# Cordless robotic pool cleaner: product brief

**Who and why**
- Owners of small above-ground pools want a clean floor without a hose, a mains cable or an hour with a brush.
- We make pool accessories, with our own assembly line and toolroom. This is a cheap, entry-level product: between two designs that both work, the cheaper one wins.
- Volume: 100,000 a year.

**What it must do**
- Clean flat floors of up to 18 m² on one charge, and leave each wall again without help.
- Run 30 minutes a charge, at 7.4 V nominal and 17 W.
- Hold 1.5 L of debris and keep back grains over 0.2 mm.
- Run only under water.
- Let the owner empty and rinse it without tools.

**Limits**
- Size: at most 320 × 280 × 180 mm, ready for its carton.
- Mass: at most 2.5 kg, empty and dry.
- It is lifted out by hand while full of water: 50 N.

**Environment**
- Chlorinated water up to 35 °C and 1.5 m deep, with sand, leaves and sun.
- Electrical parts sealed to IP68 at that depth.

**Must work with**
- A 5 V, 1 A USB charger. Full charge within 5 hours.

**Open**
- How it moves, turns, filters and seals, and how and where the parts are made.

---

## What the brief comes down to

Half an hour at 17 W is 8.5 Wh, so two lithium cells in series are enough. Everything else has to share those 17 W: suction, travel and turning.

The body can be about 240 mm wide. At 0.2 m/s its drag is about 0.5 N (½ × 1000 × 0.2² × 0.025 m², drag coefficient 1). Travel is cheap in power. What costs money is each extra motor and each shaft that leaves a dry room.

The hardest loads come from the owner and the depth: 50 N on the grip when it is lifted full of water, and 15 kPa of water on the seals at 1.5 m.

## One pump, or a pump and a drive

| Choice | Alternative | Why it loses |
|---|---|---|
| The pump's outflow pushes the robot | Geared wheel drive | A second motor and shaft seal, and a reduction of about 100:1 to turn a 48 mm wheel at 80 rpm |
| The jet head turns itself at the wall | Bump sensor and servo | Another actuator and another sealed shaft |
| A small sealed pod | A sealed upper shell | A joint of about 845 mm instead of 369 mm, broken by latches |
| Magnet and reed switch | Switch through the wall | One more moving seal |

The impeller is 27 mm across with 18 mm of pitch. At 7,200 rpm it would move 4,100 L/h without slip (530 mm² × 2.16 m/s), so I count on 3,500 L/h. The nozzle has about 540 mm² of opening, which gives 1.8 m/s and a thrust of 0.97 kg/s × 1.8 = 1.7 N. That is three times the drag at 0.2 m/s.

The pump needs about 15 mN m, and the 380-class motor is rated at 16. It drives the impeller directly. With a full filter the current rises from 2.6 to 3.3 A, and the torque with it to about 19 mN m (15 × 3.3 / 2.6), which is over the rating. Before release the motor must get a higher rating, or its controller must hold the current lower.

## Turning at a wall without electronics

The jet leaves at 20° to the head's axis. Its line passes 22.6 mm from the spindle, so it always tries to turn the head, with 1.7 × 22.6 = 38 mN m. Something must hold the head during a run and release it at the wall.

The carrying handle does this. It contains a foam float and pivots beside the head. As the head turns, a finger on its rim pushes an ear at the handle's root and leans the handle. A lip beside the ear then stands in the way of a heel that follows 34° behind. Drag holds the lean during travel. At a wall the robot stops, the float raises the handle, the lip lets go at 20° of lean, and the head turns half a turn.

I estimate 2.9 mN m for the release against 1.2 of friction. It is a narrow margin.

The front wheel's axle can swing 0 to 8° about an upright pivot, so that runs ahead and astern don't retrace each other.

## Staying on the floor

The sealed pod, with all that it holds, lifts with less than 1 N, and ABS weighs almost nothing in water. Four steel slugs, 30 × 28 mm and 155 g each, add 5.3 N under water. Their mean position is 9 mm behind the pump's axis, between the front wheel and the main wheels. Welded caps keep them dry.

## Dirt in, water out

Two mouths of 50 × 20 mm span 164 mm of floor. Four rubber blades stand as a diamond between them and steer dirt to them both ways. Rubber flaps keep the catch in when the pump stops.

The water rises through about 190 cm² of mesh windows, at 0.05 m/s, passes round the pod and enters the head. A third flap, under the floor, drains the tub when it is lifted. Two side latches release the tub, and the filter lifts out for rinsing.

## Keeping the pod dry and cool

Motor, pack and board share one pod. Water pressure pushes the lid on to its seal, a 2 mm cord in a 1.5 mm groove (25% squeeze). Besides the shaft and a glued lamp lens, four stainless studs pass through the roof: two charging contacts and two water sensors. Each has an O-ring at 20% squeeze.

The motor loses about 5.7 W (17 less 15 mN m × 754 rad/s). An aluminium plate leads this through two pads to the lid, which is thinned to 1.3 mm there. Pad and wall take about 28 K of the drop (2.85 W × 9.8 K/W a side). I expect 37 K in all, still to be tested. That is with a clean filter: with a full one the motor takes 24 W (3.3 A × 7.4 V) and loses more, and the rise then has yet to be worked out. A wall in the lid shields the pack.

All leads stay inside the pod, and none crosses a joint. The pack's leads are long enough to plug in with the lid lying beside the pod.

## Lifting it full

The 50 N go from the grip through two 6 mm journals into the handle lugs, by the lugs' four screws into the shell, then through the latches to the tub. Each journal bears on two ribs of its lug, 2.8 mm thick, at about 0.7 MPa (25 / (6 × 5.6)). Each latch hook is 40 mm wide. With 25 N at 8.5 mm from its root it sees about 14 MPa, even taken at its 1.5 mm tip thickness. The hook's contact lies 1.2 mm outboard of the hinge, so the tub's weight pulls the latch shut.

## Materials and processes at 100,000 a year

| Pieces | Material | Process and what it asks |
|---|---|---|
| Shell, tub, nose plate, ballast caps, pod and lid, control panel, head and trims, handle and lugs, grip, latches, switch slider | ABS | Injection moulding: drafted walls of mostly 2 to 3 mm, slides where a hole, hook or groove lies across the pull |
| Wheels, pivot, axle keepers, impeller, glide ring, retainer, pallets, stop clips | Acetal | Injection moulding: mostly wet running faces and springs |
| Filter frame with five meshes | ABS, nylon fabric | Mesh die-cut and laid in the mould, frame moulded on to it |
| Lamp lens | PC | Injection moulding, polished cavity |
| Flaps, blades | EPDM | Die-cut sheet |
| Float, cushions, heat pads | Foam, silicone | Die-cut sheet |
| Motor plate | Aluminium 5052-H32 | Progressive stamping with two folded wings |
| Ballast | Mild steel S235 | Sawn round bar, zinc plated |
| Studs | Stainless 316 | Cold heading, rolled thread |
| Control board | FR4 | Two-layer circuit board, parts on top |

Bought: motor, pack, plugs, seals, magnet, pins, washers, nuts and screws. One thread-forming screw, 2.9 × 9.5, serves all 47 places in plastic.

## Order of assembly and service

1. Fit seals, lens, switch slider, control panel and studs to the pod, then motor and board. Plug in the leads and close the lid.
2. Push the latches on to the shell and screw them and the pod in from below.
3. From above, fit impeller, retainer, glide ring and head, then the handle, whose lugs are screwed from below.
4. Fit ballast, flaps, blades and wheels to the tub, lay in the filter, and latch the tub on.

For service, the head's trims pry out to show its four screws, and the impeller lies inside the retainer. The pack is reached from below, by taking off the tub and six lid screws.

## Check against the brief

| Target | Verdict |
|---|---|
| 30 min at 7.4 V, 17 W | Met by calculation: 14.8 Wh / 17 W = 52 min, and 2 Ah still gives 36 min at 3.3 A with a full filter |
| 18 m² | To be tested: 0.2 m/s × 1,800 s × 0.164 m sweeps 59 m², but the paths are random |
| Leaves walls unaided | To be tested: small release margin |
| 1.5 L debris | Met by estimate: about 1.9 L under the filter |
| 0.2 mm grains | Missed by a little: the mesh stops them at 180 µm, but five open 2.5 mm holes, which let trapped air out from under the wet mesh, let a few past. Before release the holes must be made to shut once the air is out, and to open again on lifting, so that air can follow the draining water; both have to be tested with sand |
| Runs only under water | To be tested: both sensors must be wet |
| Emptied without tools | Met: two latches |
| 320 × 280 × 180 mm | Met: 274 × 244 × 155, handle folded |
| 2.5 kg | Met by estimate: 2.25 kg |
| 50 N lift | To be tested: hooks and journals are lightly stressed |
| IP68 at 1.5 m, 35 °C water | To be tested |
| Sun, chlorine and sand | To be tested: ABS ages in strong sun, so the outer pieces need a UV-stabilised grade, not specified yet |
| Charge in 5 h | Met by estimate: 14.8 Wh / (5 W × 0.85) = 3.5 h |
| Low cost | Not costed: pieces, moulds and assembly must be priced at 100,000 a year |

Weak spots that stay open:
- Running ahead, the jet's line passes 39 mm beside the middle of the main axle. The front wheel must resist about 0.3 N sideways (1.66 × 39 / 204), and on a slimy floor it may slip. Its grip has to be measured there; if it falls short, the wheel needs a rubber tyre or the ballast must move forward.
- The shaft's lip seal and the brushed motor wear, and they set the pump's life, which an endurance run in sandy water has to show. What I don't accept is where a worn seal leads: pool water reaches the lithium pack, which can short and catch fire, above all on the charger. Before release the pack must get a watertight case of its own, and gas from a failed cell must find a way out of both the case and the sealed pod; how warm the pack then runs has to be tested. The model doesn't have any of the changes due before release: its motor is still rated at 16 mN m and cut only at 4 A, its five air holes still stay open, and its pack still has no watertight case of its own and no way out for gas.

design.py (build123d, millimetres) builds the pieces and their assembly, and ends with product, the parts list, where each made piece names the folder of its shop programs. Part 1 of 3:

FILE: design.py
"""Cordless robotic pool cleaner: one pump cleans and drives it, through a jet head that turns half round at each wall."""
import functools
import math
from itertools import accumulate

from build123d import *


# General. The origin lies on the floor under the pump's axis; the nose points to -y.
WALL, TUB_WALL, POD_WALL, BAY_WALL = 2.6, 2.8, 2.4, 2.3
PART_Z = 57  # parting line of shell and tub
SCREW_D, SCREW_L = 2.9, 9.5  # one size of thread-forming screw throughout
PILOT_D, PILOT_L, CLEAR_D, BOSS_D, HEAD_ROOM_D, WASHER_T = 2.45, 8.2, 3.2, 6, 6.4, 0.8

# Outline from nose to tail: x, y; the height of the shell's knee, how far the wall leans in there and 12 higher; the tub's share of its taper
PLAN = [(0, -148, 75, 1, 10, 1), (30, -145, 73, 1, 11, 1), (56, -136, 72, 1, 13, 1), (77, -120, 77, 2, 15, 1), (91, -102, 83, 3.5, 16, 0.9), (101, -82, 88, 5, 17, 0.7),
        (109.5, -60, 92, 6.5, 17, 0.55), (115.5, -32, 94, 8, 16, 0.55), (118, 0, 95, 9, 15, 0.55), (116, 30, 94, 8, 15, 0.55), (111, 58, 90, 6, 17, 0.5),
        (106, 82, 84, 3.5, 17, 0.45), (100, 101, 79, 2.5, 17, 0.45), (89, 113, 76, 2, 17, 0.45), (67, 119, 76, 2, 17, 0.5), (33, 122, 76, 2, 17, 0.5), (0, 123, 77, 2, 17, 0.5)]
# Sections of the deck: y, the height in the middle, then x and z of the ridge's edge and foot, the step's edge and foot, the shoulder's foot, crest, outer edge and outer foot, and the flank
DECK = [
    (-151, 60, (6, 59), (9, 56), (19, 53), (22, 50), (47, 44), (51, 44), (59, 44), (73, 44), (128, 42)),
    (-146, 73, (7.5, 72), (10.5, 69), (20.5, 66), (23.5, 62), (48, 52), (52, 52), (60, 52), (74, 52), (128, 48)),
    (-140, 78.5, (9.5, 78), (12.5, 75), (22.5, 73.5), (25.5, 70.5), (50, 62), (54, 63), (61, 63), (75, 62), (128, 53)),
    (-132, 81.5, (12, 81), (15, 78), (25, 77), (28, 74), (51, 72), (56, 75), (63, 74.5), (77, 71), (128, 58)),
    (-110, 88.5, (18, 87.5), (21, 84.5), (31, 83), (34, 80), (53, 79), (63, 86), (72, 85.5), (83, 83), (128, 68)),
    (-85, 95.5, (24, 94), (27, 90.5), (37, 89), (40, 86), (56, 85.5), (70, 95), (80, 94), (89, 91), (128, 75)),
    (-72, 98.5, (27, 97), (30, 93.5), (42, 92), (45, 89), (58, 88.5), (74, 99), (86, 98), (93, 94), (128, 77)),
    (-60, 101.5, (29, 100), (32, 96), (48, 94.5), (53, 94), (62, 94), (77, 103), (90, 102.5), (97, 96.5), (128, 77)),
    (-45, 102.5, (31, 101.5), (34, 97.5), (50, 96.5), (56, 96.5), (68, 96.5), (81, 108.5), (94, 108), (100, 99.5), (128, 76)),
    (-28, 101, (32, 100), (35, 98), (52, 97.5), (58, 97.5), (76, 98), (86, 115.5), (98, 115.5), (102, 103), (128, 76)),
    (0, 101, (32, 100), (35, 98), (52, 98), (58, 98), (81, 99), (86.5, 118), (97.5, 118), (101, 105), (128, 76)),
    (28, 101, (32, 100), (35, 98), (52, 97.5), (58, 97.5), (76, 98), (86, 115.5), (98, 115.5), (102, 103), (128, 76)),
    (45, 101, (31, 100), (34, 97.5), (50, 96.5), (56, 96.5), (68, 96.5), (81, 106), (93, 105), (100, 97), (128, 75)),
    (62, 100, (29, 99), (32, 95.5), (46, 94.5), (51, 94), (62, 93.5), (77, 98), (89, 96), (97, 91), (128, 73)),
    (85, 95, (26, 94), (29, 91), (40, 90), (43, 87.5), (58, 87), (72, 91), (84, 89), (94, 85), (128, 70)),
    (110, 87, (22, 86), (25, 83.5), (35, 82.5), (38, 80.5), (56, 80), (68, 82), (80, 80.5), (92, 78), (128, 65)),
    (130, 78, (18, 77.5), (21, 75), (31, 74.5), (34, 73), (54, 72), (65, 73), (77, 72), (90, 69), (128, 58)),
]  # the middle of the rear deck repeats the front
PLINTH_D, PLINTH_Z, THROAT_D = 104, 106.5, 34  # drum under the head, and the water's way through it
VENT_AT = (16, -126)  # lets the air out as it sinks
BLEED_D, BLEED_Y = 2.5, 45  # let the air out of the drum
REBATE, FLANGE_T, FLANGE_PLAY = (0.7, 1.6), 2, 0.25  # the shell's rim takes the filter's flange; both taper, so that the top finds its seat

# Tub
FLOOR_Z = 9
TUB_LINE = [(0, PART_Z), (0.8, 46), (3.3, 34), (7.5, 23), (13, 14), (18, FLOOR_Z)]  # how far in the side lies, by height
NOTCH_W, NOTCH_Z, NOTCH_Y = 28, 46, -104  # room of the front wheel
NOSE_PLATE_W, NOSE_PLATE_Y, NOSE_PLATE_Z, NOSE_SCREW = 63, -97, 23.1, (23, -108)
FLUTES, FLUTE_STEPS = [(41, -124), (53, -118), (65, -110)], [(4, 22.5), (9.6, 15.5)]  # grooves under the nose: x, and the y of their back; width and height of each step
MOUTH_AT, MOUTH_L, MOUTH_W, MOUTH_Z = (57, -6), 50, 20, 19
FLAP_T, FLAP_LAP, FLAP_LIFT, FLAP_SCREWS = 1.5, 3.5, 35, [(-16, 19), (16, 19)]
SPIGOT_D, SPIGOT_H, SPRUE_AT = 5.8, 1.3, (0, -15)  # the washers seat on spigots, which leave the rubber 13 % of squeeze
# Four blades of 40 Shore A skim the lane between the mouths. They stand as a diamond, which steers the dirt to the mouths both ways.
SQUEEGEE_AT, SQUEEGEE_TURN, SQUEEGEE_L, SQUEEGEE_H, SQUEEGEE_T = (15.5, 21), 48, 35, 12.5, 1.5
SQUEEGEE_SEAT_Z = 15  # end of the slots; their squeeze lengthens the blades, which then stand just clear of the floor and don't brake the robot
BALLAST_AT, BALLAST_D, BALLAST_H = [(66, -70), (37, 88)], 30, 28
POST_BORE, POST_WALL, CAP_SPIGOT, CAP_ROOM = BALLAST_D + 1.3, 2.1, 1.5, 0.7  # room for the bar's and the saw's tolerance
CAP_WELD = 0.4  # the caps are drawn standing on their energy directors, before the weld melts these
DRAIN_AT, DRAIN_SLOTS, FLOOR_RIBS_Y = (0, 44), 4, (24, -46)
CAP_Z = FLOOR_Z + TUB_WALL + BALLAST_H + CAP_ROOM + CAP_SPIGOT

# Wheels
AXLE_D, WHEEL_W, WHEEL_PLAY = 4, 14, 0.3
FRONT_D, FRONT_Y, FRONT_HUB = 42, -130, 26.4
PIVOT_X, PIVOT_D, PIVOT_TOP, AXLE_X, STEER = -20.5, 8, 33, (-23.5, 26.5), 8  # the front axle turns with its wheel, and its free end rolls along a slot
MAIN_D, MAIN_AT, MAIN_HUB, MAIN_PIN_L = 48, (74, 74), 15.6, 28
WELL_W, KEEPER_X, KEEPER_SCREW = 17, 12, 10

# Latches
BAY_X, BAY_END_X, BAY_FLAT, BAY_KNEE, BAY_HALF = 101, 96.5, 28, 52, 65.5  # recess in shell and tub
LATCH_HALF, LATCH_TOP, LATCH_CORNER, LATCH_TIP = 64, 85.5, 18, 36
LATCH_BOW, LATCH_LINE = 256, [(111.8, 90), (120, 52), (115.5, 22)]  # radius in plan; x and z in the middle
PANEL_HALF, PANEL_TOP, PANEL_BOTTOM, PANEL_PROUD, PANEL_RISE = 52, 73, 25, 2, 1.6
LATCH_ARCH = 520  # radius of the latch's upper edges
HINGE_X, HINGE_Z, HINGE_D, LATCH_SWING = 109.3, 59.5, 4.5, 48
SURROUND_RIM, PANEL_RIM, PANEL_SLOT_W, CHEEK_Y = 5.5, 5.6, 40, 54.3
LATCH_PEG, PEG_D = (20, 80.3), 4.4  # y and z of the pegs that locate the surround in the bay's wall
LATCH_SCREW, LATCH_PAD_Z, LATCH_LUG_T = (100.3, 59.5), 68.5, 2.6  # driven upward through lugs of the surround
HOOK_TIP, HOOK_ROOT, HOOK_T, HOOK_GIVE, PANEL_STOP_Y = 102, 118, 1.5, 4.2, 24.5
TAIL_X, TAIL_Y, TAIL_Z, TAIL_RIB = 98.4, 49.4, (55.5, 60.4), (100.6, 60.6)  # off the tub, the panel's tails meet ribs of the shell and keep it from swinging inward
LEAF_T, LEAF_W, LEAF_ROOT, LEAF_GIVE, PIP_AT, PIP_H = 1.1, 4, 113.5, 4.2, (104.6, 47), 1.1  # a pip on each leaf clicks over the surround's edge and holds the panel open
LEDGE_HALF, LEDGE_X, LEDGE_Z, GUSSET_Y, HOOK_W = 28, 112.2, 44.5, 17, 40
BEAD_X, BEAD_R, TOOTH_X, TOOTH_H, TOOTH_W, TOOTH_FLANKS = 110.5, 1, 105.6, 2, 10, (40, 35)  # the hook presses under the bead, and its window clicks over the tooth: 16 N at the panel's lower edge
HOOK_Z = LEDGE_Z - BEAD_R - 0.05  # top of the hook's tip; its draft raises it into the bead
HOOK_WINDOW = (TOOTH_X - (TOOTH_H - BEAD_R) / math.tan(math.radians(TOOTH_FLANKS[0])), TOOTH_X + 2, -TOOTH_W / 2 - 0.8, TOOTH_W / 2 + 0.8)

# Filter
TRAY_X, TRAY_NOSE, TRAY_TAIL, TRAY_SLOPE = 87, 136, 111, 8
RIDGE_Z, RIDGE_Y, FILTER_SLOPES, MESH_T = 82, (-11, -6), (6.5, -4), 0.3  # its top falls away to nose and tail
COLLAR_X, COLLAR_Y, COLLAR_FLOOR, BUMP_D = 38, (-127, 40), 1.4, 17.5
WINDOWS = [[(44, -121), (62, -113), (70, -104), (44, -104)],
           [(56, -96), (75, -96), (80, -80), (80, -13.5), (43, -13.5), (43, -79), (56, -79)],
           [(56, -3.5), (80, -3.5), (80, 78), (66, 97), (4, 103), (4, 45), (30, 45), (43, 33), (43, 13), (56, 13)]]
FRONT_MESH = [(41, -124), (63, -116), (77, -100), (83, -81), (83, RIDGE_Y[0]), (40.5, RIDGE_Y[0]), (40.5, -82), (53.5, -82), (53.5, -102), (41, -102)]
REAR_MESH = [(83, RIDGE_Y[1]), (83, 79), (68, 100), (0, 106), (0, 42.5), (29, 42.5), (40.5, 31), (40.5, 10.5), (53.5, 10.5), (53.5, RIDGE_Y[1])]
SIDE_WINDOWS, SIDE_WINDOW_Z = [(-68, -12), (-4, 68)], (61.5, 70.5)
WINDOW_R, WINDOW_BEAD = (4, 9), (1.2, 0.8)  # corner radii at the collar and at the wall; width and height of the bead under each window's edge
AIR_D, AIR_FRONT, AIR_RIDGE_X, AIR_REAR_Y = 2.5, (66, -100), 69, 70  # wet mesh holds air: five holes in the ribs let it out of the dome

# Pod
POD_X, POD_Y, POD_R, POD_Z, ROOF_Z = 23.6, (-117, 24), 14, 64, 78  # inside of its mouth, its rim, its top
POD_FLANGE_X, POD_FLANGE_Y, POD_FLANGE_T = 35, (-124, 31), 3.4
LID_SCREWS, POD_EAR, POD_TURRET, POD_RIB_Y = [(31.5, -108), (31.5, -48), (31.5, 14)], (43, -92), (43, 0), -36
SEAL_CORD, SEAL_OUT, GROOVE_W, GROOVE_H = 2, 2.6, 2.6, 1.5  # O-ring groove for a 2 mm cord, 25 % squeeze
LID_STEP_Y, LID_STEP_Z, LID_FLOOR_Z, LID_FLANGE_T = -91.5, 54, 22, 3
CONTACT_AT, CONTACT_Z, SENSOR_AT = (10, -110), 89.5, (10, -55)  # charging contacts, water sensors
STUD_D, STUD_THREAD, STUD_PITCH, STUD_KEY, STUD_PAD_Z, STUD_RUN_OUT_Z, STUD_TIP_Z = 4, 3, 0.5, 2, 73, 72.8, 66.2  # plain where the seal runs, M3 below it
CONTACT_HEAD, SENSOR_HEAD, STUD_SOCKET, NUT_H, TAG_T = (5.8, 2.4), (8.6, 2.2), 1.3, 2.4, 0.4  # a large washer bears on the pod, and each tag is locked between two nuts
RING_CORD, RING_SEAT_D, RING_SEAT_H = 1.5, 6.4, 2.6  # radial O-ring gland, 20 % squeeze
RING_LEAD_ANGLE, RING_LEAD_H, RING_LEAD_R = 20, 1, 0.2  # lead-in of the gland to ISO 3601-2, both edges rounded; the stud's cone has the same angle
LENS_AT, LENS_D = (14.5, -89), 6.8
ISLAND_Y, ISLAND_X, ISLAND_Z = (-118, -78), (16, 23), (88.5, 96.7)  # control panel: front and rear, half widths, heights
SWITCH_Y, SWITCH_TRAVEL, KNOB_W, KNOB_T, KNOB_Z = -96, 8, 8, 4.2, 101.5
FOOT_Y, FOOT_W, FOOT_D, FOOT_H, FOOT_PLAY = (-20, 8), 9, 12.3, 4.6, 0.25  # the foot is longer than the knob is high, so that it can't cock
WAY_W, WAY_Y, WAY_Z, WAY_GROOVE, PANEL_PIP = 6.4, -103.5, 85.5, (0.6, 86.3, 87.4), (-9, -97)  # way of the charging clip's tongue; a pip marks the switch's off side
MAGNET_D, MAGNET_H = 10, 3  # 3.6 mT along the reed when on, none when off
ARM_X, ARM_T, ARM_H, ARM_Y, BUMP_X, BUMP_R, CLICK, ARM_GIVE = 8.1, 1.15, 7.5, (-8, 6.5), 8.85, 0.9, 1.4, 5.8  # the slider's detent arms, 8 N at the knob
BOARD_Z, BOARD_T, BOARD_X, BOARD_Y, BOARD_SCREWS = 59.2, 1.6, 22, (-106, -44), [(-16, -97), (17, -74), (-17, -74)]
PLUGS = {"Pack plug": (-13.5, 3, 3), "Sensor plug": (0, 4, 2), "Motor plug": (13.5, 2, 3)}  # x, poles, pitch: Micro-Fit 3.0 and JST PH
PLUG_SIZES = {3: (6.65, 9.9, 4.4, 7.5), 2: (3.9, 7, 4.8, 2.5)}  # by pitch: width beyond the pins, depth and height of the header, and how far the plug stands out
PLUG_PEG_D, PLUG_PEG_Y = 3, 4.6  # the board's holes for the pegs of the Micro-Fit 3.0 headers
PACK_SIZE, PACK_Y, CUSHION_SIZE, CUSHION_Y = (37.5, 67, 19.5), -51.5, (22, 26, 12), -68
PACK_Z = (LID_FLOOR_Z + BOARD_Z) / 2

# Pump: a 380 can motor, two M2.5 screws 16 apart
MOTOR_Z, MOTOR_D, MOTOR_L, MOTOR_BOSS_D, MOTOR_SCREW_X, MOTOR_TAB_X, MOTOR_TAB_L = 66, 27.7, 37.8, 10, 8, 9, 5
SHAFT_D, SHAFT_L, SHAFT_FLAT, SHAFT_GRIP = 3, 34, 0.4, 12
TIP_D, TIP_PITCH, TIP_L = 2, 0.4, 4.4  # the impeller slides on to the flat, and a lock nut on the shaft's M2 tip keeps it
SEAT_D, SEAT_W, SEAT_STEP_Z = 13, 7.6, 69.9  # the pod's seat: two jaws reach through the plate and centre the motor's boss under the seal
PLATE_SIZE, PLATE_T, PLATE_CORNER, PLATE_SCREWS, PLATE_HOLE, PLATE_SLOT = (36, 34), 1.5, 4, (26, 25), 3.4, (10.2, 14.4)
WING_X, WING_Y, WING_L, WING_BEND, WING_ANGLE = 19.45, 9, 38, 1.5, 91  # the plate's wings take the motor's 5.7 W to the wet lid, at a rise of 37 K
HEAT_PAD_SIZE, HEAT_PAD_GAP, HEAT_RECESS = (34, 24, 1.5), 1.15, 0.9  # the lid's wall is thinned from outside to 1.3 behind the pads
SHAFT_SEAL_D, SHAFT_SEAL_H = 8, 4
IMPELLER_D, IMPELLER_PITCH, IMPELLER_HUB, IMPELLER_CAP, BLADE_Z, BLADES, BLADE_SWEEP = 27, 18, 7.4, 1.6, -1.2, 4, 78  # 3500 L/h at 7200 rpm and 15 mN m
IMPELLER_Z = MOTOR_Z + SHAFT_L

# Jet head
HEAD_D, HEAD_Z, SEAM_Z, HEAD_TOP, HEAD_WALL = 125, 109.5, 120.5, 133, 2.2
NOZZLE_Y, NOZZLE_W, JET_W, HEAD_TURN = 66, 42, 33, 32
CHAMBER_D, JET_SKEW, SCREW_SEAT = 77, 20, 3.2  # the skewed jet of 1.7 N turns the head anticlockwise with 38 mN m, against 8 of friction
HEAD_SCREWS = [(x, y) for x in (50, -50) for y in (17, -17)]  # under the trims
FINGER_R, FINGER_Z, FINGER_W, FINGER_T, FINGER_KEEL = 76, 127.2, (6.4, 4), 1.1, 1.7  # runs ahead of the heel and leans the handle
HEEL_R, HEEL_T, HEEL_RIDGE, HEEL_W, HEEL_TURN = 74, 1.6, 2.3, (9.5, 5), -34  # the tooth that the pallets stop; a pallet that lands on its ridge turns the head aside
TRIM_IN, TRIM_EDGE, TRIM_TIP, TRIM_SINK, TRIM_T, PRY_TURN = (42, 58), 3.2, 23, 1.4, 2, 22
CATCH_X, CATCH_W, CATCH_L, CATCH_BARB, CATCH_RETURN = 52, 6, 6.5, 0.5, 40  # snap hook under each trim; its back slopes, so that it pries out
NECK_D, GLIDE_D, GLIDE_T, RETAINER_H, RETAINER_SCREW_R, DUCT_D, DUCT_L = 59.6, 76, 1.5, 4.5, 24.3, 28.4, 11.5
SPINDLE_D, HUB_Z, HUB_PLAY = 6.4, 122, 0.3  # the head turns on the retainer's spindle

# Handle: x across, y away from its axle, z through its thickness
AXLE_Z, LUG_X, HANDLE_TILT, HANDLE_RANGE = 114, 92, 31, (20, 141)
ARCH_OUT, ARCH_IN, HANDLE_T = (107, 102.5, 190, 52), (78, 75.5, 160, 29), 9  # half width, height, crown radius, corner radius
FORK_W, FORK_Y, ROOT_D, KNUCKLE_D, KNUCKLE_X, CAM_D = 14.6, 42, 12, 14.5, 109, 18
CAM_X, CAM_FLAT, CAM_SEAT_X, JOURNAL_D, JOURNAL_PLAY, BEARING_T = 77.5, 6.3, 104, 6, 0.4, 2.2  # the pallets' acetal stems are the journals
# Escapement. The finger pushes an ear over to 33 deg of lean, so that the heel behind it finds the pallet's lip in its way, even at a standstill.
# From 0.09 m/s the drag of travel holds that lean. At a wall the float brings the handle back, and at 20 deg the lip lets the heel go:
# float and heel together give 2.9 mN m there, against 1.2 of friction.
PALLET_X, PALLET_BASE, EAR_R, EAR_T = 70.5, 1.8, 14, 2
LIP_R, LIP_T, LIP_SHIFT, LIP_END, LIP_BEVEL = 6, 2.2, 1.4, 23, 40  # the lip lies off centre, so that the heel helps to lift it
GRIP_HALF, GRIP_WALL, GRIP_SLOT_X = 61, 1.4, 54
GRIP_WELD, GRIP_PEG, GRIP_PEG_D = 0.3, (53, 81), 3  # the halves are drawn before the weld melts their energy directors and shuts the seam
HANDLE_WALL, FLOAT_T, FLOAT_HALF = 3, 6, 46  # the float rights the handle with 7 mN m x the sine of its lean
CLIP_W, CLIP_Y, CLIP_T, CLIP_SINK, CLIP_SLOT_Y, CLIP_WINDOW_Y = 20.4, (23, 43.5), 1.8, 0.6, (25.8, 41.5), 33.6
CLIP_TRAVEL, WORK_LEAN, FIN_T, FIN_END = 7, 46, 2.6, 32.5  # slid out, the clips let the handle fold; slid in, they limit its lean
BARB, BARB_Y = 0.8, (26, 36.5)
DETENT_Y, DETENT_W, DETENT_T, DETENT_L, NOSE_H, DETENT, DETENT_GIVE = 39.5, 3.6, 1.1, 8, 1.5, 0.35, 3.2  # the clip's detent, 5 N at the thumb
LUG_W, LUG_R, LUG_COLLAR, POST_W, POST_Y, POST_H, LUG_SCREW_Y = 14, 15, (16, 0.6), 6.6, 26.5, 10, 21.5

BOTH_SIDES = (Rot(0, 0, 0), Rot(0, 0, 180))
CUT, KEEP = Mode.SUBTRACT, Mode.INTERSECT


def slope(degrees):
    return math.tan(math.radians(degrees))


def pair(*places):
    """Each place and its mirror image across the middle."""
    return [(side * x, *rest) for x, *rest in places for side in (1, -1)]


def drafted(outline, z0, z1, grow=0.0, draft=1.0):
    """A solid of that outline, grown by so much at z0 and narrowing toward z1."""
    ends = ((z0, grow), (z1, grow - abs(z1 - z0) * slope(draft)))
    return Solid.make_loft([Pos(0, 0, z) * outline(g).face().outer_wire() for z, g in ends], ruled=True)


def oblong(x0, x1, y0, y1, r=0.0):
    """A rectangular outline that can be grown."""
    def outline(grow):
        with BuildSketch() as sketch:
            with Locations(((x0 + x1) / 2, (y0 + y1) / 2)):
                Rectangle(x1 - x0 + 2 * grow, y1 - y0 + 2 * grow)
            if r:
                fillet(sketch.vertices(), r + grow)
        return sketch.sketch
    return outline


def pad(x0, x1, y0, y1, z0, z1, r=0.0, draft=1.0, mode=Mode.ADD):
    """A drafted block or pocket, at full size at z0."""
    add(drafted(oblong(x0, x1, y0, y1, r), z0, z1, 0, draft), mode=mode)


def boss(d, z0, z1, draft=0.7, mode=Mode.ADD):
    """A drafted round boss or hole, d across at z0."""
    base, height = Plane((0, 0, z0), (1, 0, 0), (0, 0, z1 - z0)), abs(z1 - z0)
    add(Solid.make_cone(d / 2, d / 2 - height * slope(draft), height, base) if draft else Solid.make_cylinder(d / 2, height, base), mode=mode)


def pilot(z, way, depth=PILOT_L):
    """The cored hole for a thread-forming screw, with its lead-in."""
    boss(PILOT_D, z, z + way * depth, 0.6, CUT)
    boss(SCREW_D + 0.1, z, z + way * 0.4, 45, CUT)


def turned(points):
    """A solid of revolution about z, from points (radius, z)."""
    with BuildPart() as part:
        with BuildSketch(Plane.XZ):
            with BuildLine():
                Polyline(*points, close=True)
            make_face()
        revolve(axis=Axis.Z)
    return part.part


def moved_in(points, by):
    """A polyline moved to its left, with mitred corners."""
    ways = [(Vector(b) - Vector(a)).normalized() for a, b in zip(points, points[1:])]
    lefts = [Vector(-w.Y, w.X) for w in (ways[0], *ways, ways[-1])]
    return [Vector(p) + (m + n) * (by / (1 + m.dot(n))) for p, m, n in zip(points, lefts, lefts[1:])]


def blended(corners, reach):
    """A polyline whose corners are blended over about that reach: one curve a corner."""
    ends = [corners[0], *((a + b) / 2 for a, b in zip(corners[1:-2], corners[2:-1])), corners[-1]]
    near = lambda p, q: p + (q - p) / (2 + (q - p).length / reach)
    return [Edge.make_bspline([a, near(p, a), p, near(p, b), b], [0, 0, 0, 0, 1, 2, 2, 2, 2], 3) for a, p, b in zip(ends, corners[1:-1], ends[1:])]


def even(rows, count, crowd=1.0):
    """Rows at steady steps of their first number (closer at the start, if crowd is over 1), on curves through the given ones that never overshoot them."""
    rates = [[(v - u) / (b[0] - a[0]) for u, v in zip(a, b)] for a, b in zip(rows, rows[1:])]
    slopes = [rates[0], *([2 * p * q / (p + q) if p * q > 0 else 0 for p, q in zip(a, b)] for a, b in zip(rates, rates[1:])), rates[-1]]
    out = []
    for i in range(count):
        s = rows[0][0] + (rows[-1][0] - rows[0][0]) * (i / (count - 1)) ** crowd
        k = sum(row[0] < s for row in rows[1:-1])
        h = rows[k + 1][0] - rows[k][0]
        t = (s - rows[k][0]) / h
        out.append([(1 + 2 * t) * (1 - t) ** 2 * a + t * (1 - t) ** 2 * h * p + t * t * (3 - 2 * t) * b + t * t * (t - 1) * h * q
                    for a, b, p, q in zip(rows[k], rows[k + 1], slopes[k], slopes[k + 1])])
    return out


def ring(places):
    """A closed curve round the body: for each place of PLAN, how far in it lies and how high."""
    half = [row[:2] for row in PLAN]
    line = [(-x, y) for x, y in half[:0:-1]] + half[:-1]
    steps = [0, *accumulate(math.dist(a, b) for a, b in zip(line, line[1:] + line[:1]))]
    inward = [q - Vector(p) for p, q in zip(line, moved_in([line[-1], *line, line[0]], 1)[1:-1])]
    points = [Vector(*p, z) + n.normalized() * inset for p, n, (inset, z) in zip(line, inward, places[:0:-1] + places[:-1])]
    return Wire([Edge.make_spline(points, periodic=True, parameters=steps)])


def bay(grow):
    """Outline of the recess for a latch."""
    half = [(140, BAY_HALF), (BAY_END_X, BAY_HALF), (BAY_END_X, BAY_KNEE), (BAY_X, BAY_FLAT)]
    line = half + [(x, -y) for x, y in half[::-1]]
    with BuildSketch() as sketch:
        Polygon(*moved_in(line, -grow), align=None)
        fillet([v for v in sketch.vertices() if v.X < 120 and abs(v.Y) > BAY_KNEE + 6], 2 + grow)
    return sketch.sketch


def rim(inset):
    """The body's outline at the parting line, set in by so much."""
    with BuildSketch() as sketch:
        add(Face(ring([(inset, 0)] * len(PLAN))))
        with Locations(*BOTH_SIDES):
            add(bay(inset), mode=CUT)
    return Pos(0, 0, PART_Z) * sketch.sketch


def flange(play):
    """The filter's flange as a full body, smaller than its rebate by so much."""
    return Solid.make_loft([Pos(0, 0, z) * rim(inset + play).face().outer_wire() for z, inset in zip((0, FLANGE_T), REBATE)], ruled=True)


@functools.cache
def shell_form(inset):
    """The shell as a full body, set in from its skin by so much."""
    lines = [Wire(blended(moved_in([(-0.2, 50), (0.1, 60), (lean, knee), (roll, knee + 12), (roll + 3, 124)], -inset), 30)) for _, _, knee, lean, roll, _ in PLAN]
    rings = [ring([tuple(line @ (k / 20))[:2] for line in lines]) for k in range(20)] + [ring([((line @ 1).X, 124) for line in lines])]
    sections = []
    for y, top, *rest in even([(y, top, *sum(points, ())) for y, top, *points in DECK], 52, 1.35):
        half = list(zip(rest[::2], rest[1::2]))
        y += inset * 0.7 * math.exp((DECK[0][0] - y) / 20)  # keeps the wall where the deck dives into the nose
        crown = blended([Vector(p.X, y, p.Y) for p in moved_in([*half[::-1], (0, top), *((-x, z) for x, z in half)], inset)], 4)
        left, right = crown[-1] @ 1, crown[0] @ 0
        sections.append(Wire([*crown, *Wire.make_polygon([left, (left.X, y, 30), (right.X, y, 30), right], close=False).edges()]))
    with BuildPart() as form:
        add(Solid.make_loft(rings))
        add(Solid.make_loft(sections), mode=KEEP)
        pad(-200, 200, -200, 200, PART_Z - inset, AXLE_Z - inset, draft=0, mode=KEEP)
        boss(PLINTH_D - 2 * inset, 90, PLINTH_Z - inset, 2)
    return form.part


def latch_notch(grow):
    """Outline of a latch seen from the side: x of the sketch is y, its y is the height."""
    half = LATCH_HALF + grow
    with BuildSketch() as sketch:
        Polygon((-half - 0.6, 20), (half + 0.6, 20), (half - 0.9, 100), (0.9 - half, 100), align=None)
        with Locations((0, LATCH_TOP - LATCH_ARCH)):
            Circle(LATCH_ARCH + grow, mode=KEEP)
        fillet([v for v in sketch.vertices() if v.Y > PART_Z], LATCH_CORNER + grow)
    return sketch.sketch


def peg_seats():
    """Where each peg of a latch meets the drafted wall of its bay; z points outward."""
    return [Plane((BAY_X + (z - PART_Z + 4) * slope(0.6), y, z), (0, 1, 0), (1, 0, 0)).location for y, z in pair(LATCH_PEG)]


def latch_screws():
    return [(LATCH_SCREW[0], side * LATCH_SCREW[1]) for side in (1, -1)]


def island(grow):
    """Outline of the control panel."""
    (front, rear), (narrow, wide) = ISLAND_Y, ISLAND_X
    line = [(0, front), (narrow, front), (wide, rear), (-wide, rear), (-narrow, front), (0, front)]
    with BuildSketch() as sketch:
        Polygon(*moved_in(line, -grow)[1:-1], align=None)
        fillet(sketch.vertices(), 7 + grow)
    return sketch.sketch


def make_shell():
    with BuildPart() as bay_wall:
        add(drafted(bay, PART_Z - 4, AXLE_Z, BAY_WALL, -0.6))
        add(drafted(bay, PART_Z - 4, AXLE_Z, 0, 0.6), mode=CUT)
    with BuildPart() as bay_ribs:
        with Locations((0, CHEEK_Y), (0, -CHEEK_Y)):
            pad(BAY_END_X - 0.5, 120, -1.05, 1.05, PANEL_TOP, AXLE_Z, draft=-0.6)
        add(Plane.YZ.location * drafted(latch_notch, BAY_X + 1, 94, 0.25, 1), mode=CUT)
    with BuildPart() as bay_pads:  # bosses for the latch's screws, and ribs that stop its tails
        with Locations(LATCH_SCREW):
            boss(BOSS_D - 0.2, LATCH_PAD_Z, AXLE_Z, -0.6)
            pad(BAY_END_X - 0.5 - LATCH_SCREW[0], 0, -0.9, 0.9, LATCH_PAD_Z, AXLE_Z, draft=-0.6)
        pad(BAY_END_X - 0.5, TAIL_RIB[0], TAIL_Y, TAIL_Y + 1.5, TAIL_RIB[1], AXLE_Z, draft=-0.6)
        mirror(about=Plane.XZ)
    with BuildPart() as opening:
        add(Plane.YZ.location * drafted(latch_notch, BAY_X + 0.8, 130, 0.3, -0.7))
        with Locations(*latch_screws()):
            pad(-3.3, 3.3, -3.3, 3.3, LATCH_PAD_Z - 1, AXLE_Z, draft=0, mode=CUT)
    with BuildPart() as cradle:  # room of a handle's root, with two ribs that bear its journal
        Cylinder(ROOT_D / 2 + 0.2, LUG_W + 10, rotation=(0, 90, 0))
        with Locations(*pair((LUG_W / 2 - BEARING_T / 2 - 0.3, 0))):
            pad(-BEARING_T / 2, BEARING_T / 2, -ROOT_D, ROOT_D, 1, -ROOT_D, draft=-1, mode=CUT)
        Cylinder((JOURNAL_D + JOURNAL_PLAY) / 2, LUG_W + 10, rotation=(0, 90, 0))
    with BuildPart() as room:
        add(shell_form(WALL))
        with Locations(*BOTH_SIDES):
            add(bay_wall.part, mode=CUT)
            add(bay_ribs.part, mode=CUT)
            add(bay_pads.part, mode=CUT)
            with Locations(Pos(LUG_X, 0, AXLE_Z) * Rot(0, 90, 0)):  # cradles of the handle's journals
                Cylinder(ROOT_D / 2 + WALL, LUG_W + 2, mode=CUT)
        with Locations(*pair(POD_EAR)):
            boss(BOSS_D, POD_Z + POD_FLANGE_T, 100, -0.7, CUT)
        with Locations(*pair(POD_TURRET)):
            boss(BOSS_D, ROOF_Z, PLINTH_Z, -0.8, CUT)
        with PolarLocations(RETAINER_SCREW_R, 3, 90):
            boss(BOSS_D + 0.4, PLINTH_Z, PLINTH_Z - PILOT_L - 1.6, mode=CUT)
    with BuildPart() as shell:
        add(shell_form(0))
        add(room.part, mode=CUT)
        add(flange(0), mode=CUT)
        with Locations(*BOTH_SIDES):
            add(opening.part, mode=CUT)
            with Locations(Plane.YZ.location), Locations(*pair((CHEEK_Y, HINGE_Z))):  # keep the latch panel's pins in their slots
                pad(-0.95, 0.95, -1.9, 1.9, BAY_END_X - 0.5, HINGE_X - HINGE_D / 2 - 0.2)
            with Locations(*peg_seats()):
                boss(PEG_D + 0.15, 1, -4, 0, CUT)
            with Locations(*latch_screws()):
                pilot(LATCH_PAD_Z, 1, 18)
            with Locations((LUG_X, 0, AXLE_Z)):
                add(cradle.part, mode=CUT)
            with Locations((LUG_X, LUG_SCREW_Y), (LUG_X, -LUG_SCREW_Y)):
                boss(CLEAR_D, AXLE_Z, AXLE_Z - 3, 0, CUT)
        add(drafted(island, 102, 78, 0.55, 1), mode=CUT)
        with Locations(Pos(*VENT_AT) * Rot(0, 0, -15)):
            pad(-1.1, 1.1, -3, 3, 86, 74, 0.8, mode=CUT)
        boss(THROAT_D, PLINTH_Z + 1, PLINTH_Z - 4, mode=CUT)
        with Locations((0, BLEED_Y), (0, -BLEED_Y)):
            boss(BLEED_D, PLINTH_Z, PLINTH_Z - 4, 0, CUT)
        with PolarLocations(RETAINER_SCREW_R, 3, 90):
            pilot(PLINTH_Z, -1)
        with Locations(*pair(POD_EAR)):
            pilot(POD_Z + POD_FLANGE_T, 1, 13)
        with Locations(*pair(POD_TURRET)):
            pilot(ROOF_Z, 1, 12)
            boss(CLEAR_D + 0.2, PLINTH_Z, ROOF_Z + 12, mode=CUT)
    return shell.part


@functools.cache
def tub_form(inset):
    """The tub as a full body, set in from its skin by so much."""
    lines = [moved_in([(x * row[5], z) for x, z in [(-0.3, PART_Z + 5), *TUB_LINE, (24, FLOOR_Z - 4)]], inset) for row in PLAN]
    levels = [even([(-p.Y, p.X) for p in line], 14) for line in lines]
    top, bottom = (sum(level[k][0] for level in levels) / len(levels) for k in (0, -1))
    with BuildPart() as form:
        add(Solid.make_loft([ring([(level[k][1], -(top + (bottom - top) * k / 13)) for level in levels]) for k in range(14)]))
        pad(-200, 200, -200, 200, FLOOR_Z + inset, PART_Z + inset / 2, draft=0, mode=KEEP)
    return form.part


def squeegee_places():
    """The point of the floor under the middle of each blade."""
    x, y = SQUEEGEE_AT
    return [Pos(side * x, MOUTH_AT[1] + end * y) * Rot(0, 0, -side * end * SQUEEGEE_TURN) for end in (-1, 1) for side in (1, -1)]


def tub_hollows(grow):
    """What is recessed into the tub from outside, grown by so much."""
    with BuildPart() as hollows:
        with Locations(*BOTH_SIDES):
            add(drafted(bay, PART_Z + 3, FLOOR_Z - 1, grow - 0.08, -1.5))
        add(drafted(oblong(-NOSE_PLATE_W / 2, NOSE_PLATE_W / 2, -160, NOSE_PLATE_Y), NOSE_PLATE_Z + grow, FLOOR_Z - 1, grow, -1))
        add(Plane.XZ.location * drafted(notch, 90, 160, grow, 0) & drafted(oblong(-30, 30, -170, NOTCH_Y), NOTCH_Z + 5, 0, grow, -0.8))
        with Locations((PIVOT_X, FRONT_Y)):
            boss(PIVOT_D + WHEEL_PLAY + 0.1 + 2 * grow, NOSE_PLATE_Z - 1, PIVOT_TOP + 0.1 + grow, 0.6)
        for x, back in pair(*FLUTES):
            for k, (width, z) in enumerate(FLUTE_STEPS):
                add(drafted(oblong(x - width / 2, x + width / 2, -160, back + 3 * k), z + grow, FLOOR_Z - 1, grow * 0.85 - 0.3, -2))
        with Locations(*pair(MAIN_AT)):
            with Locations(Plane.YZ.location):
                add(well(grow))
            add(drafted(oblong(-MAIN_PIN_L / 2, MAIN_PIN_L / 2, -AXLE_D / 2, AXLE_D / 2), MAIN_D / 2 + AXLE_D / 2 + grow, FLOOR_Z - 1, grow + 0.1, -0.6))
        with Locations(*squeegee_places()):
            add(drafted(oblong(-SQUEEGEE_L / 2, SQUEEGEE_L / 2, -SQUEEGEE_T / 2, SQUEEGEE_T / 2), SQUEEGEE_SEAT_Z + grow * 0.8, FLOOR_Z - 1, grow * 0.8 - 0.2, -0.6))
    return hollows.part


def notch(grow):
    """Outline of the front wheel's room, seen from the nose."""
    with BuildSketch() as sketch:
        half = NOTCH_W / 2 + grow
        Polygon((-half - 0.6, 5), (half + 0.6, 5), (half - 0.4, NOTCH_Z + grow), (0.4 - half, NOTCH_Z + grow), align=None)
        fillet(sketch.vertices().group_by(Axis.Y)[-1], 3 + grow)
    return sketch.sketch


def well(grow):
    """The room of a main wheel, across z."""
    r, half = MAIN_D / 2 + 2 + grow, WELL_W / 2 + grow
    with BuildPart() as room:
        with BuildSketch():
            Polygon((-r - 0.8, 5), (r + 0.8, 5), (r, MAIN_D / 2 + r), (-r, MAIN_D / 2 + r), align=None)
            fillet(vertices().group_by(Axis.Y)[-1], r - 2)
        extrude(amount=half + 1, both=True)
        with BuildSketch(Plane.YZ):
            Polygon((0, -half - 0.2), (60, 0.5 - half), (60, half - 0.5), (0, half + 0.2), align=None)
        extrude(amount=r + 2, both=True, mode=KEEP)
    return room.part


def mouth(grow):
    return oblong(-MOUTH_L / 2, MOUTH_L / 2, -MOUTH_W / 2, MOUTH_W / 2, 4)(grow)


def make_tub():
    floor = FLOOR_Z + TUB_WALL
    keeper_screws = [(x + side * KEEPER_X, y - KEEPER_SCREW) for x, y in pair(MAIN_AT) for side in (1, -1)]
    flap_screws = [(x + u, y + v) for x, y in pair(MOUTH_AT) for u, v in FLAP_SCREWS]
    drain_screws = [(DRAIN_AT[0] + u, DRAIN_AT[1] + v) for u, v in FLAP_SCREWS]
    with BuildPart() as latch_tooth:
        with BuildSketch(Plane.XZ):
            back, lead = (TOOTH_H / slope(flank) for flank in TOOTH_FLANKS)
            Polygon((TOOTH_X - back, LEDGE_Z), (TOOTH_X, LEDGE_Z - TOOTH_H), (TOOTH_X + lead, LEDGE_Z), align=None)
        extrude(amount=TOOTH_W / 2, both=True)
    with BuildPart() as room:
        add(tub_form(TUB_WALL))
        add(tub_hollows(TUB_WALL), mode=CUT)
        for y in FLOOR_RIBS_Y:
            pad(-120, 120, y - 0.85, y + 0.85, floor - 1, floor + 5, mode=CUT)
    with BuildPart() as tub:
        add(tub_form(0))
        add(room.part, mode=CUT)
        with Locations(*keeper_screws, *drain_screws):
            boss(BOSS_D + 0.6, floor - 1, FLOOR_Z + PILOT_L + 1.6)
        with Locations(*pair(NOSE_SCREW)):
            boss(BOSS_D + 0.4, NOSE_PLATE_Z + 1, NOSE_PLATE_Z + PILOT_L + 1.6)
        add(tub_hollows(0), mode=CUT)
        with Locations(*keeper_screws):
            pilot(FLOOR_Z, 1)
        with Locations(*drain_screws):
            boss(SPIGOT_D, FLOOR_Z, FLOOR_Z - SPIGOT_H, 1)
            pilot(FLOOR_Z - SPIGOT_H, 1, SCREW_L)
        with Locations(SPRUE_AT):
            boss(7, FLOOR_Z, FLOOR_Z - SPIGOT_H, 15)
        with Locations(*pair(NOSE_SCREW)):
            pilot(NOSE_PLATE_Z, 1)
        with Locations(*pair(MOUTH_AT)):  # suction mouths with the seats of their flaps
            add(drafted(mouth, MOUTH_Z, floor - 1, 2.4, -10))
            add(drafted(mouth, MOUTH_Z + 1, FLOOR_Z - 1, -0.2, -10), mode=CUT)
        with Locations(DRAIN_AT), GridLocations(MOUTH_L / DRAIN_SLOTS, 0, DRAIN_SLOTS, 1):  # lets the water out when it is lifted
            pad(-5, 5, -MOUTH_W / 2, MOUTH_W / 2, FLOOR_Z, floor, 1.5, 2, CUT)
        with Locations(*flap_screws):
            boss(SPIGOT_D + 2.8, floor - 1, MOUTH_Z)
            boss(SPIGOT_D, MOUTH_Z, MOUTH_Z + SPIGOT_H, 1)
            pilot(MOUTH_Z + SPIGOT_H, -1, SCREW_L)
        with Locations(*pair(*BALLAST_AT)):  # sealed posts for the ballast
            boss(POST_BORE + 2 * POST_WALL, CAP_Z, floor - 1, -0.6)
            boss(POST_BORE, CAP_Z, floor, 0.6, CUT)
            with PolarLocations(BALLAST_D / 2, 3):  # crush ribs that hold the slug
                pad(0, 1.5, -0.6, 0.6, floor, floor + 8)
        with Locations(*BOTH_SIDES):  # ledges for the latches
            pad(BAY_X - 2.5, LEDGE_X, -LEDGE_HALF, LEDGE_HALF, LEDGE_Z, LEDGE_Z + WALL)
            pad(BAY_X - 2.5, BAY_X + 0.35, -LEDGE_HALF, LEDGE_HALF, LEDGE_Z, PART_Z, draft=0.7)
            with Locations(Pos(BEAD_X, 0, LEDGE_Z) * Rot(90, 0, 0)):
                Cylinder(BEAD_R, 2 * LEDGE_HALF - 2)
            add(latch_tooth.part)
            with Locations((0, -GUSSET_Y), (0, 0), (0, GUSSET_Y)):
                add(Solid.make_loft([Pos(0, 0, z) * oblong(BAY_X - 1.5, x, -t, t)(0).face().outer_wire() for z, x, t in ((LEDGE_Z + WALL - 0.5, LEDGE_X - 0.1, 0.9), (PART_Z - 0.5, BAY_X + 1, 0.7))], ruled=True))
    return tub.part


def make_nose_plate():
    outline = oblong(-NOSE_PLATE_W / 2, NOSE_PLATE_W / 2, -160, NOSE_PLATE_Y)
    slot = oblong(-NOTCH_W / 2, NOTCH_W / 2, -160, NOTCH_Y)
    shelf = FRONT_D / 2 - AXLE_D / 2 - 0.2
    with BuildPart() as room:
        add(drafted(outline, NOSE_PLATE_Z + 1, FLOOR_Z, -2.5, 1))
        add(tub_form(WALL), mode=KEEP)
        add(drafted(slot, NOSE_PLATE_Z + 2, FLOOR_Z, 2, -1), mode=CUT)
        with Locations(*pair(NOSE_SCREW)):
            boss(HEAD_ROOM_D + 3.6, FLOOR_Z, NOSE_PLATE_Z + 2, 1, CUT)
    with BuildPart() as plate:
        add(drafted(outline, NOSE_PLATE_Z, FLOOR_Z - 1, -0.4, 1))
        add(tub_form(0), mode=KEEP)
        add(room.part, mode=CUT)
        add(drafted(slot, NOSE_PLATE_Z + 1, FLOOR_Z - 1, 0, -1), mode=CUT)
        for x in (-NOTCH_W / 2, NOTCH_W / 2):  # the axle's ways; the right one sets how far it steers
            swing, play = (x - PIVOT_X + 2) * slope(STEER), AXLE_D / 2 + (0.1 if x > 0 else 0.4)
            pad(x - 3, x + 3, FRONT_Y - play, FRONT_Y + play + swing, NOSE_PLATE_Z + 1, shelf, mode=CUT)
        with Locations((PIVOT_X, FRONT_Y)):
            boss(PIVOT_D + 0.8, NOSE_PLATE_Z + 1, shelf, 1, CUT)
        with Locations(*pair(NOSE_SCREW)):
            boss(HEAD_ROOM_D + 0.2, FLOOR_Z - 1, NOSE_PLATE_Z - WALL, 1, CUT)
            boss(CLEAR_D, NOSE_PLATE_Z + 1, NOSE_PLATE_Z - 3, 0, CUT)
    return plate.part


def wheel(d, hub, hole):
    """A crowned wheel about z, with spokes and notched shoulders."""
    r, half, bore = d / 2, WHEEL_W / 2, hole / 2
    with BuildPart() as part:
        with BuildSketch(Plane.XZ):
            with BuildLine():
                ThreePointArc((r - 1.2, -half), (r, 0), (r - 1.2, half))
                Polyline((r - 1.2, half), (r - 3.4, half), (r - 3.6, 1), (bore + 2.2, 1), (bore + 1.9, hub / 2), (bore + 0.5, hub / 2), (bore + 0.12, hub / 2 - 0.4), (bore, 0),
                         (bore + 0.12, 0.4 - hub / 2), (bore + 0.5, -hub / 2), (bore + 1.9, -hub / 2), (bore + 2.2, -1), (r - 3.6, -1), (r - 3.4, -half), (r - 1.2, -half))
            make_face()
        revolve(axis=Axis.Z)
        for side in (1, -1):
            with PolarLocations(0, 5):
                pad(bore + 1, r - 3, -0.75, 0.75, 0, side * (half - 2))
            with PolarLocations(0, 10, 18):
                pad(r - 2.3, r + 2, -4.3, 4.3, side * (half + 1), side * (half - 2.6), mode=CUT)
    return part.part


def make_front_wheel():
    return wheel(FRONT_D, FRONT_HUB, AXLE_D - 0.1)


def make_main_wheel():
    return wheel(MAIN_D, MAIN_HUB, AXLE_D + WHEEL_PLAY)


def make_axle_pivot():
    """A saddle that stands on the front axle's left end and turns in the tub; z = 0 is the axle's centre."""
    top, seat = PIVOT_TOP - FRONT_D / 2, (AXLE_D + WHEEL_PLAY) / 2
    with BuildPart() as pivot:
        boss(PIVOT_D, -AXLE_D / 2, top, 0.6)
        chamfer(pivot.edges().sort_by(Axis.Z)[-1], 0.4)
        with BuildSketch(Plane.YZ):
            with Locations((0, -WHEEL_PLAY / 3)):
                Circle(seat)
                Polygon((-seat, 0), (-seat - 0.1, -3), (seat + 0.1, -3), (seat, 0), align=None)
        extrude(amount=PIVOT_D, both=True, mode=CUT)
        boss(PIVOT_D - 4, top, seat + 1.8, 1, CUT)
    return pivot.part


def make_axle_keeper():
    with BuildPart() as keeper:
        pad(-3.4, 3.4, -KEEPER_SCREW - 4, 4, 0, -2, 3, 2)
        pad(-1.4, 1.4, -AXLE_D / 2, AXLE_D / 2, 0, MAIN_D / 2 - AXLE_D / 2 - FLOOR_Z - 0.05, 0.5)
        with Locations((0, -KEEPER_SCREW)):
            boss(CLEAR_D, 0, -2, 0, CUT)
    return keeper.part


def make_ballast():
    with BuildPart() as slug:
        boss(BALLAST_D, 0, BALLAST_H, 0)
    return slug.part


def make_ballast_cap():
    """z = 0 is its welding face."""
    spigot, rim, ridge = POST_BORE / 2 - 0.1, POST_BORE / 2 + POST_WALL, (POST_BORE + POST_WALL) / 2
    with BuildPart() as cap:
        add(turned([(0, 0), (spigot - 1.9, 0), (spigot - 1.8, -CAP_SPIGOT), (spigot - 0.4, -CAP_SPIGOT), (spigot, 0.4 - CAP_SPIGOT), (spigot, 0),
                    (ridge - CAP_WELD, 0), (ridge - 0.05, -CAP_WELD), (ridge + 0.05, -CAP_WELD), (ridge + CAP_WELD, 0), (rim, 0), (rim - 0.1, 1.8), (0, 1.8)]))
        fillet(cap.edges().sort_by(Axis.Z)[-1], 0.6)
        boss(2.4, 0, -CAP_SPIGOT - CAP_ROOM - CAP_WELD, 20)  # a pip that melts down on the slug and holds it
    return cap.part


def flap_outline():
    with BuildSketch() as sketch:
        RectangleRounded(MOUTH_L + 2 * FLAP_LAP, MOUTH_W + 2 * FLAP_LAP, 5)
        with Locations(*((u, v - 3) for u, v in FLAP_SCREWS)):
            SlotCenterToCenter(6, SPIGOT_D + 6.6, rotation=90)
        with Locations(*FLAP_SCREWS):
            Circle(SPIGOT_D / 2 + 0.1, mode=CUT)
    return sketch.sketch

def make_flap():
    with BuildPart() as flap:
        extrude(flap_outline(), FLAP_T)
    return flap.part


def make_drain_mesh():
    with BuildPart() as mesh:
        with BuildSketch():
            RectangleRounded(MOUTH_L + 6, MOUTH_W + 8, 3)
        extrude(amount=MESH_T)
    return mesh.part


def make_squeegee():
    with BuildPart() as blade:
        with BuildSketch():
            RectangleRounded(SQUEEGEE_L, SQUEEGEE_H, 1)
        extrude(amount=SQUEEGEE_T)
    return blade.part


def latch_form(proud):
    """All that lies behind the latch's outer face, moved out by so much; x and z as on the robot."""
    centre = LATCH_LINE[1][0] - LATCH_BOW
    line = [(x + proud - centre, z) for x, z in LATCH_LINE]
    with BuildPart() as form:
        with BuildSketch(Plane((centre, 0, 0), (1, -slope(20), 0), (-slope(20), -1, 0))):
            with BuildLine():
                Spline(*line)
                Polyline(line[0], (line[0][0], 120), (LATCH_BOW - 60, 120), (LATCH_BOW - 60, -10), (line[2][0], -10), line[2])
            make_face()
        revolve(axis=Axis((centre, 0, 0), (0, 0, 1)), revolution_arc=40)
    return form.part


def panel_outline(grow):
    """The latch panel seen from the side: it widens under the tips of the surround."""
    half, flare = PANEL_HALF + grow, LATCH_HALF - PANEL_HALF
    with BuildSketch() as sketch:
        with Locations((0, PANEL_TOP)):
            Rectangle(2 * half, 2 * (PANEL_TOP - LATCH_TIP - 5))
        with Locations((0, PANEL_TOP - LATCH_ARCH)):
            Circle(LATCH_ARCH + grow, mode=KEEP)
        fillet([v for v in sketch.vertices() if v.Y > PART_Z], 7 + grow)
        with BuildLine():
            tip = (LATCH_HALF - 1 + grow, LATCH_TIP + grow)
            RadiusArc((half, LATCH_TIP + flare), tip, -flare - 2)
            RadiusArc(tip, (half - 4, PANEL_BOTTOM - grow), 17)
            Polyline((half - 4, PANEL_BOTTOM - grow), (0, PANEL_BOTTOM - grow), (0, LATCH_TIP + flare), (half, LATCH_TIP + flare))
        make_face()
        mirror(about=Plane.YZ)
    return sketch.sketch


def make_latch_surround():
    side = Plane.YZ.location
    with BuildPart() as room:
        add(side * drafted(latch_notch, 96, 125, -1.7, 1))
        add(latch_form(-2.2), mode=KEEP)
        add(latch_form(-SURROUND_RIM))
        with Locations(*peg_seats()):
            boss(BOSS_D - 0.4, 0, 24, -1, CUT)
            boss(PEG_D, 0, 0.4 - BAY_WALL, 0, CUT)
            boss(PEG_D, 0.4 - BAY_WALL, -BAY_WALL, 45, CUT)
        with Locations(side), Locations(*pair((LATCH_SCREW[1], LATCH_PAD_Z))):  # lugs for its screws
            pad(-4.5, 4.5, -LATCH_LUG_T + 0.03, -0.05, BAY_END_X + 0.4, 120, draft=-0.6, mode=CUT)
        with Locations(side), Locations(*pair((CHEEK_Y, HINGE_Z))):
            pad(-1.1, 1.1, -8, 9, HINGE_X - 4, 120, draft=-1, mode=CUT)
        with Locations(side), Locations((0, LATCH_TOP - 6)):  # rib through the upper bosses
            pad(6 - PANEL_HALF, PANEL_HALF - 6, -0.6, 0.6, BAY_X + 2.5, 120, draft=-0.6, mode=CUT)
    with BuildPart() as surround:
        add(side * drafted(latch_notch, 96, 125, 0.18, 1))
        add(latch_form(0), mode=KEEP)
        add(room.part, mode=CUT)
        with Locations(side):
            add(drafted(panel_outline, 98, 125, 0.6, 0), mode=CUT)
            add(Pos(0, PANEL_RISE) * drafted(panel_outline, 98, 125, 0.6, 0) & drafted(oblong(-70, 70, PART_Z, 90), 98, 125, 0, 0), mode=CUT)  # room for the panel's top to swing in
            pad(-70, 70, 10, LATCH_TIP + 1.6, 98, 125, draft=-1, mode=CUT)
            with Locations((0, HINGE_Z)):  # slots for the panel's pins, which the hook holds down on their lower side
                pad(-CHEEK_Y - 2.5, CHEEK_Y + 2.5, -HINGE_D / 2, HINGE_D / 2 + 0.3, HINGE_X, 98, draft=-1, mode=CUT)
        with Locations(*peg_seats()):
            boss(PEG_D - 2, -BAY_WALL, 9.5, 0.6, CUT)
        with Locations(*latch_screws()):
            boss(CLEAR_D, LATCH_PAD_Z + 1, LATCH_PAD_Z - LATCH_LUG_T - 1, 0, CUT)
        with Locations((HINGE_X, 0, HINGE_Z + 0.15)):
            Cylinder(HINGE_D / 2 + 0.15, 2 * CHEEK_Y + 5, rotation=(90, 0, 0), mode=CUT)
    return surround.part


def panel_room(wall):
    """The hollow behind the latch panel, inside a rim that is open at the top's middle."""
    side = Plane.YZ.location
    with BuildPart() as room:
        add(side * drafted(panel_outline, 103, 125, -wall * 0.6, 1))
        with Locations(side):
            pad(-PANEL_SLOT_W / 2, PANEL_SLOT_W / 2, PANEL_TOP - 5, PANEL_TOP + 5, 103, 125)
        add(latch_form(PANEL_PROUD - wall), mode=KEEP)
        add(latch_form(PANEL_PROUD - PANEL_RIM))
    return room.part


def leaf_room(wall):
    """The gaps in the latch panel's rim in which its two leaves stand."""
    with BuildPart() as room:
        with Locations(Plane.YZ.location), Locations(*pair((PANEL_HALF, PIP_AT[1]))):
            pad(-3, 3, -LEAF_W / 2 - 1.3, LEAF_W / 2 + 1.3, 103, 125, draft=0.7)
        add(latch_form(PANEL_PROUD - wall), mode=KEEP)
    return room.part


def make_latch_panel():
    side = Plane.YZ.location
    with BuildPart() as arms:  # a leaf and a tail on each side
        with Locations(side):
            pad(PANEL_HALF - LEAF_T, PANEL_HALF + 2, PIP_AT[1] - LEAF_W / 2, PIP_AT[1] + LEAF_W / 2, PIP_AT[0] - 1.8, 124, draft=-0.6)
            pad(TAIL_Y, PANEL_HALF + 2, *TAIL_Z, TAIL_X, 124, draft=-0.6)
            pad(PANEL_HALF - 2, PANEL_HALF + 2, HINGE_Z - 6, HINGE_Z + 3.5, HINGE_X - 2.8, 124, draft=-1)
        mirror(about=Plane.XZ)
    with BuildPart() as room:
        add([panel_room(WALL), leaf_room(WALL)])
        add(arms.part, mode=CUT)
        with Locations(side):
            pad(-HOOK_W / 2, HOOK_W / 2, HOOK_Z - HOOK_T, HOOK_Z, HOOK_TIP, 124, draft=-0.6, mode=CUT)
            with Locations(*pair((PANEL_STOP_Y, LEDGE_Z))):  # ribs that close against the ledge
                pad(-0.7, 0.7, -1, 8, LEDGE_X + 0.02, 124, draft=-1, mode=CUT)
    with BuildPart() as panel:
        add(side * drafted(panel_outline, 98, 125, 0.14, 0.7))
        add(latch_form(PANEL_PROUD), mode=KEEP)
        fillet(max(panel.faces(), key=lambda face: face.center().X).edges(), 1)
        add(room.part, mode=CUT)
        pad(*HOOK_WINDOW, LEDGE_Z - 3, LEDGE_Z, draft=0, mode=CUT)
        for turn in (90, -90):
            with Locations(Pos(HINGE_X, 0, HINGE_Z) * Rot(turn, 0, 0)):
                boss(HINGE_D, PANEL_HALF - 1, CHEEK_Y + 1.4, 0)
            with Locations(Pos(PIP_AT[0], 0, PIP_AT[1]) * Rot(turn, 0, 0)):
                boss(3.4, PANEL_HALF - 0.2, PANEL_HALF + PIP_H, 45)
    return panel.part


def tray(grow):
    """Outline of the filter's tray."""
    with BuildSketch() as sketch:
        Rectangle(2 * (TRAY_X + grow), 400)
        Circle(TRAY_NOSE + grow, mode=KEEP)
        with Locations((0, TRAY_TAIL - 330)):
            Circle(330 + grow, mode=KEEP)
        fillet([v for v in sketch.vertices() if abs(v.X) > TRAY_X - 8], 25 + grow)
    return sketch.sketch


def filter_slope(end):
    """The front (0) or rear (1) slope of the filter's top."""
    return Pos(0, RIDGE_Y[end], RIDGE_Z) * Rot(FILTER_SLOPES[end], 0, 0)


def under_filter(lift):
    """All that lies under the filter's top, raised by so much."""
    (front, rear), top, run = RIDGE_Y, RIDGE_Z + lift, 140
    with BuildPart() as under:
        with BuildSketch(Plane.YZ):
            Polygon((rear + run, 50), (rear + run, top + run * slope(FILTER_SLOPES[1])), (rear, top), (front, top), (front - run, top - run * slope(FILTER_SLOPES[0])), (front - run, 50), align=None)
        extrude(amount=110, both=True)
    return under.part


def collar(grow, z0):
    """The filter's collar round the pod and its four screws."""
    with BuildPart() as part:
        add(drafted(oblong(-COLLAR_X, COLLAR_X, *COLLAR_Y, 15), z0, RIDGE_Z + 5, grow, -1.5))
        for x, y in (POD_EAR, POD_TURRET):
            add(drafted(oblong(-x - BUMP_D / 2, x + BUMP_D / 2, y - BUMP_D / 2, y + BUMP_D / 2, BUMP_D / 2 - 0.5), z0, RIDGE_Z + 5, grow, -1.5))
    return part.part


def side_wall():
    """Where the inside of the tray's side lies: x along it, y up its slope, z outward."""
    return Plane((TRAY_X, 0, PART_Z), (0, 1, 0), (1, 0, slope(TRAY_SLOPE))).location


def windows(grow):
    """Outlines of the windows in the filter's top."""
    with BuildSketch() as sketch:
        for corners in WINDOWS:
            Polygon(*corners, align=None)
        fillet([v for v in vertices() if v.Y > -100 and (v.X > 60 or v.X < 10)], WINDOW_R[1])
        fillet([v for v in vertices() if (round(v.X, 3), round(v.Y, 3)) in sum(WINDOWS, [])], WINDOW_R[0])
        if grow:
            offset(amount=grow)
        mirror(about=Plane.YZ)
    return Pos(0, 0, PART_Z + 6) * sketch.sketch


def make_filter_frame():
    with BuildPart() as beads:
        extrude(windows(WINDOW_BEAD[0]), 25, dir=(0, 0, 1))
        add(under_filter(-2 - WINDOW_BEAD[1]), mode=CUT)
    with BuildPart() as room:
        add(drafted(tray, PART_Z - 1, RIDGE_Z + 3, slope(TRAY_SLOPE), TRAY_SLOPE))
        add(under_filter(-2), mode=KEEP)
        add(collar(0, PART_Z), mode=CUT)
        add(beads.part, mode=CUT)
    with BuildPart() as frame:
        add(drafted(tray, PART_Z, RIDGE_Z + 3, 2, TRAY_SLOPE))
        add(under_filter(0), mode=KEEP)
        add(flange(FLANGE_PLAY))
        extrude(rim(TUB_WALL + 0.4) - rim(TUB_WALL + 1.9), 2.8, dir=(0, 0, -1))  # lip that locates it in the tub
        add(room.part, mode=CUT)
        add(collar(-2, PART_Z + COLLAR_FLOOR), mode=CUT)
        add(drafted(pod_room, PART_Z, POD_Z - LID_FLANGE_T, POD_WALL + 1.8))  # lip that closes against the lid's flange
        add(drafted(pod_room, PART_Z - 1, POD_Z, POD_WALL + 0.2, -1), mode=CUT)
        extrude(windows(0), 25, dir=(0, 0, 1), mode=CUT)
        with Locations(*pair(AIR_FRONT, (AIR_RIDGE_X, sum(RIDGE_Y) / 2)), (0, AIR_REAR_Y)):
            boss(AIR_D, PART_Z + 6, RIDGE_Z + 1, 0, CUT)
        for side in (1, -1):
            with Locations(Rot(0, 0, 90 - 90 * side) * side_wall()):
                for ends in SIDE_WINDOWS:
                    pad(*sorted(side * y for y in ends), *(z - PART_Z for z in SIDE_WINDOW_Z), -0.5, 3, 1.5, -12, CUT)
        add(meshes(), mode=CUT)
    return frame.part


def on_slope(corners, end):
    """Corners of the plan, measured along that slope."""
    return [(x, (y - RIDGE_Y[end]) / math.cos(math.radians(FILTER_SLOPES[end]))) for x, y in corners]


def make_front_mesh():
    with BuildPart() as mesh:
        with BuildSketch():
            Polygon(*on_slope(FRONT_MESH, 0), align=None)
            fillet(vertices(), 2)
            with Locations(*on_slope([AIR_FRONT], 0)):
                Circle(AIR_D / 2 + 0.75, mode=CUT)
        extrude(amount=MESH_T)
    return mesh.part


def make_rear_mesh():
    with BuildPart() as mesh:
        with BuildSketch():
            Polygon(*on_slope(REAR_MESH, 1), align=None)
            mirror(about=Plane.YZ)
            fillet([v for v in vertices() if abs(v.X) > 1], 2)
            with Locations(*on_slope([(0, AIR_REAR_Y)], 1)):
                Circle(AIR_D / 2 + 0.75, mode=CUT)
        extrude(amount=MESH_T)
    return mesh.part


def make_side_mesh():
    with BuildPart() as mesh:
        with BuildSketch():
            with Locations((0, sum(SIDE_WINDOW_Z) / 2 - PART_Z)):
                RectangleRounded(2 * SIDE_WINDOWS[1][1] + 5, SIDE_WINDOW_Z[1] - SIDE_WINDOW_Z[0] + 4, 1)
        extrude(amount=MESH_T)
    return mesh.part
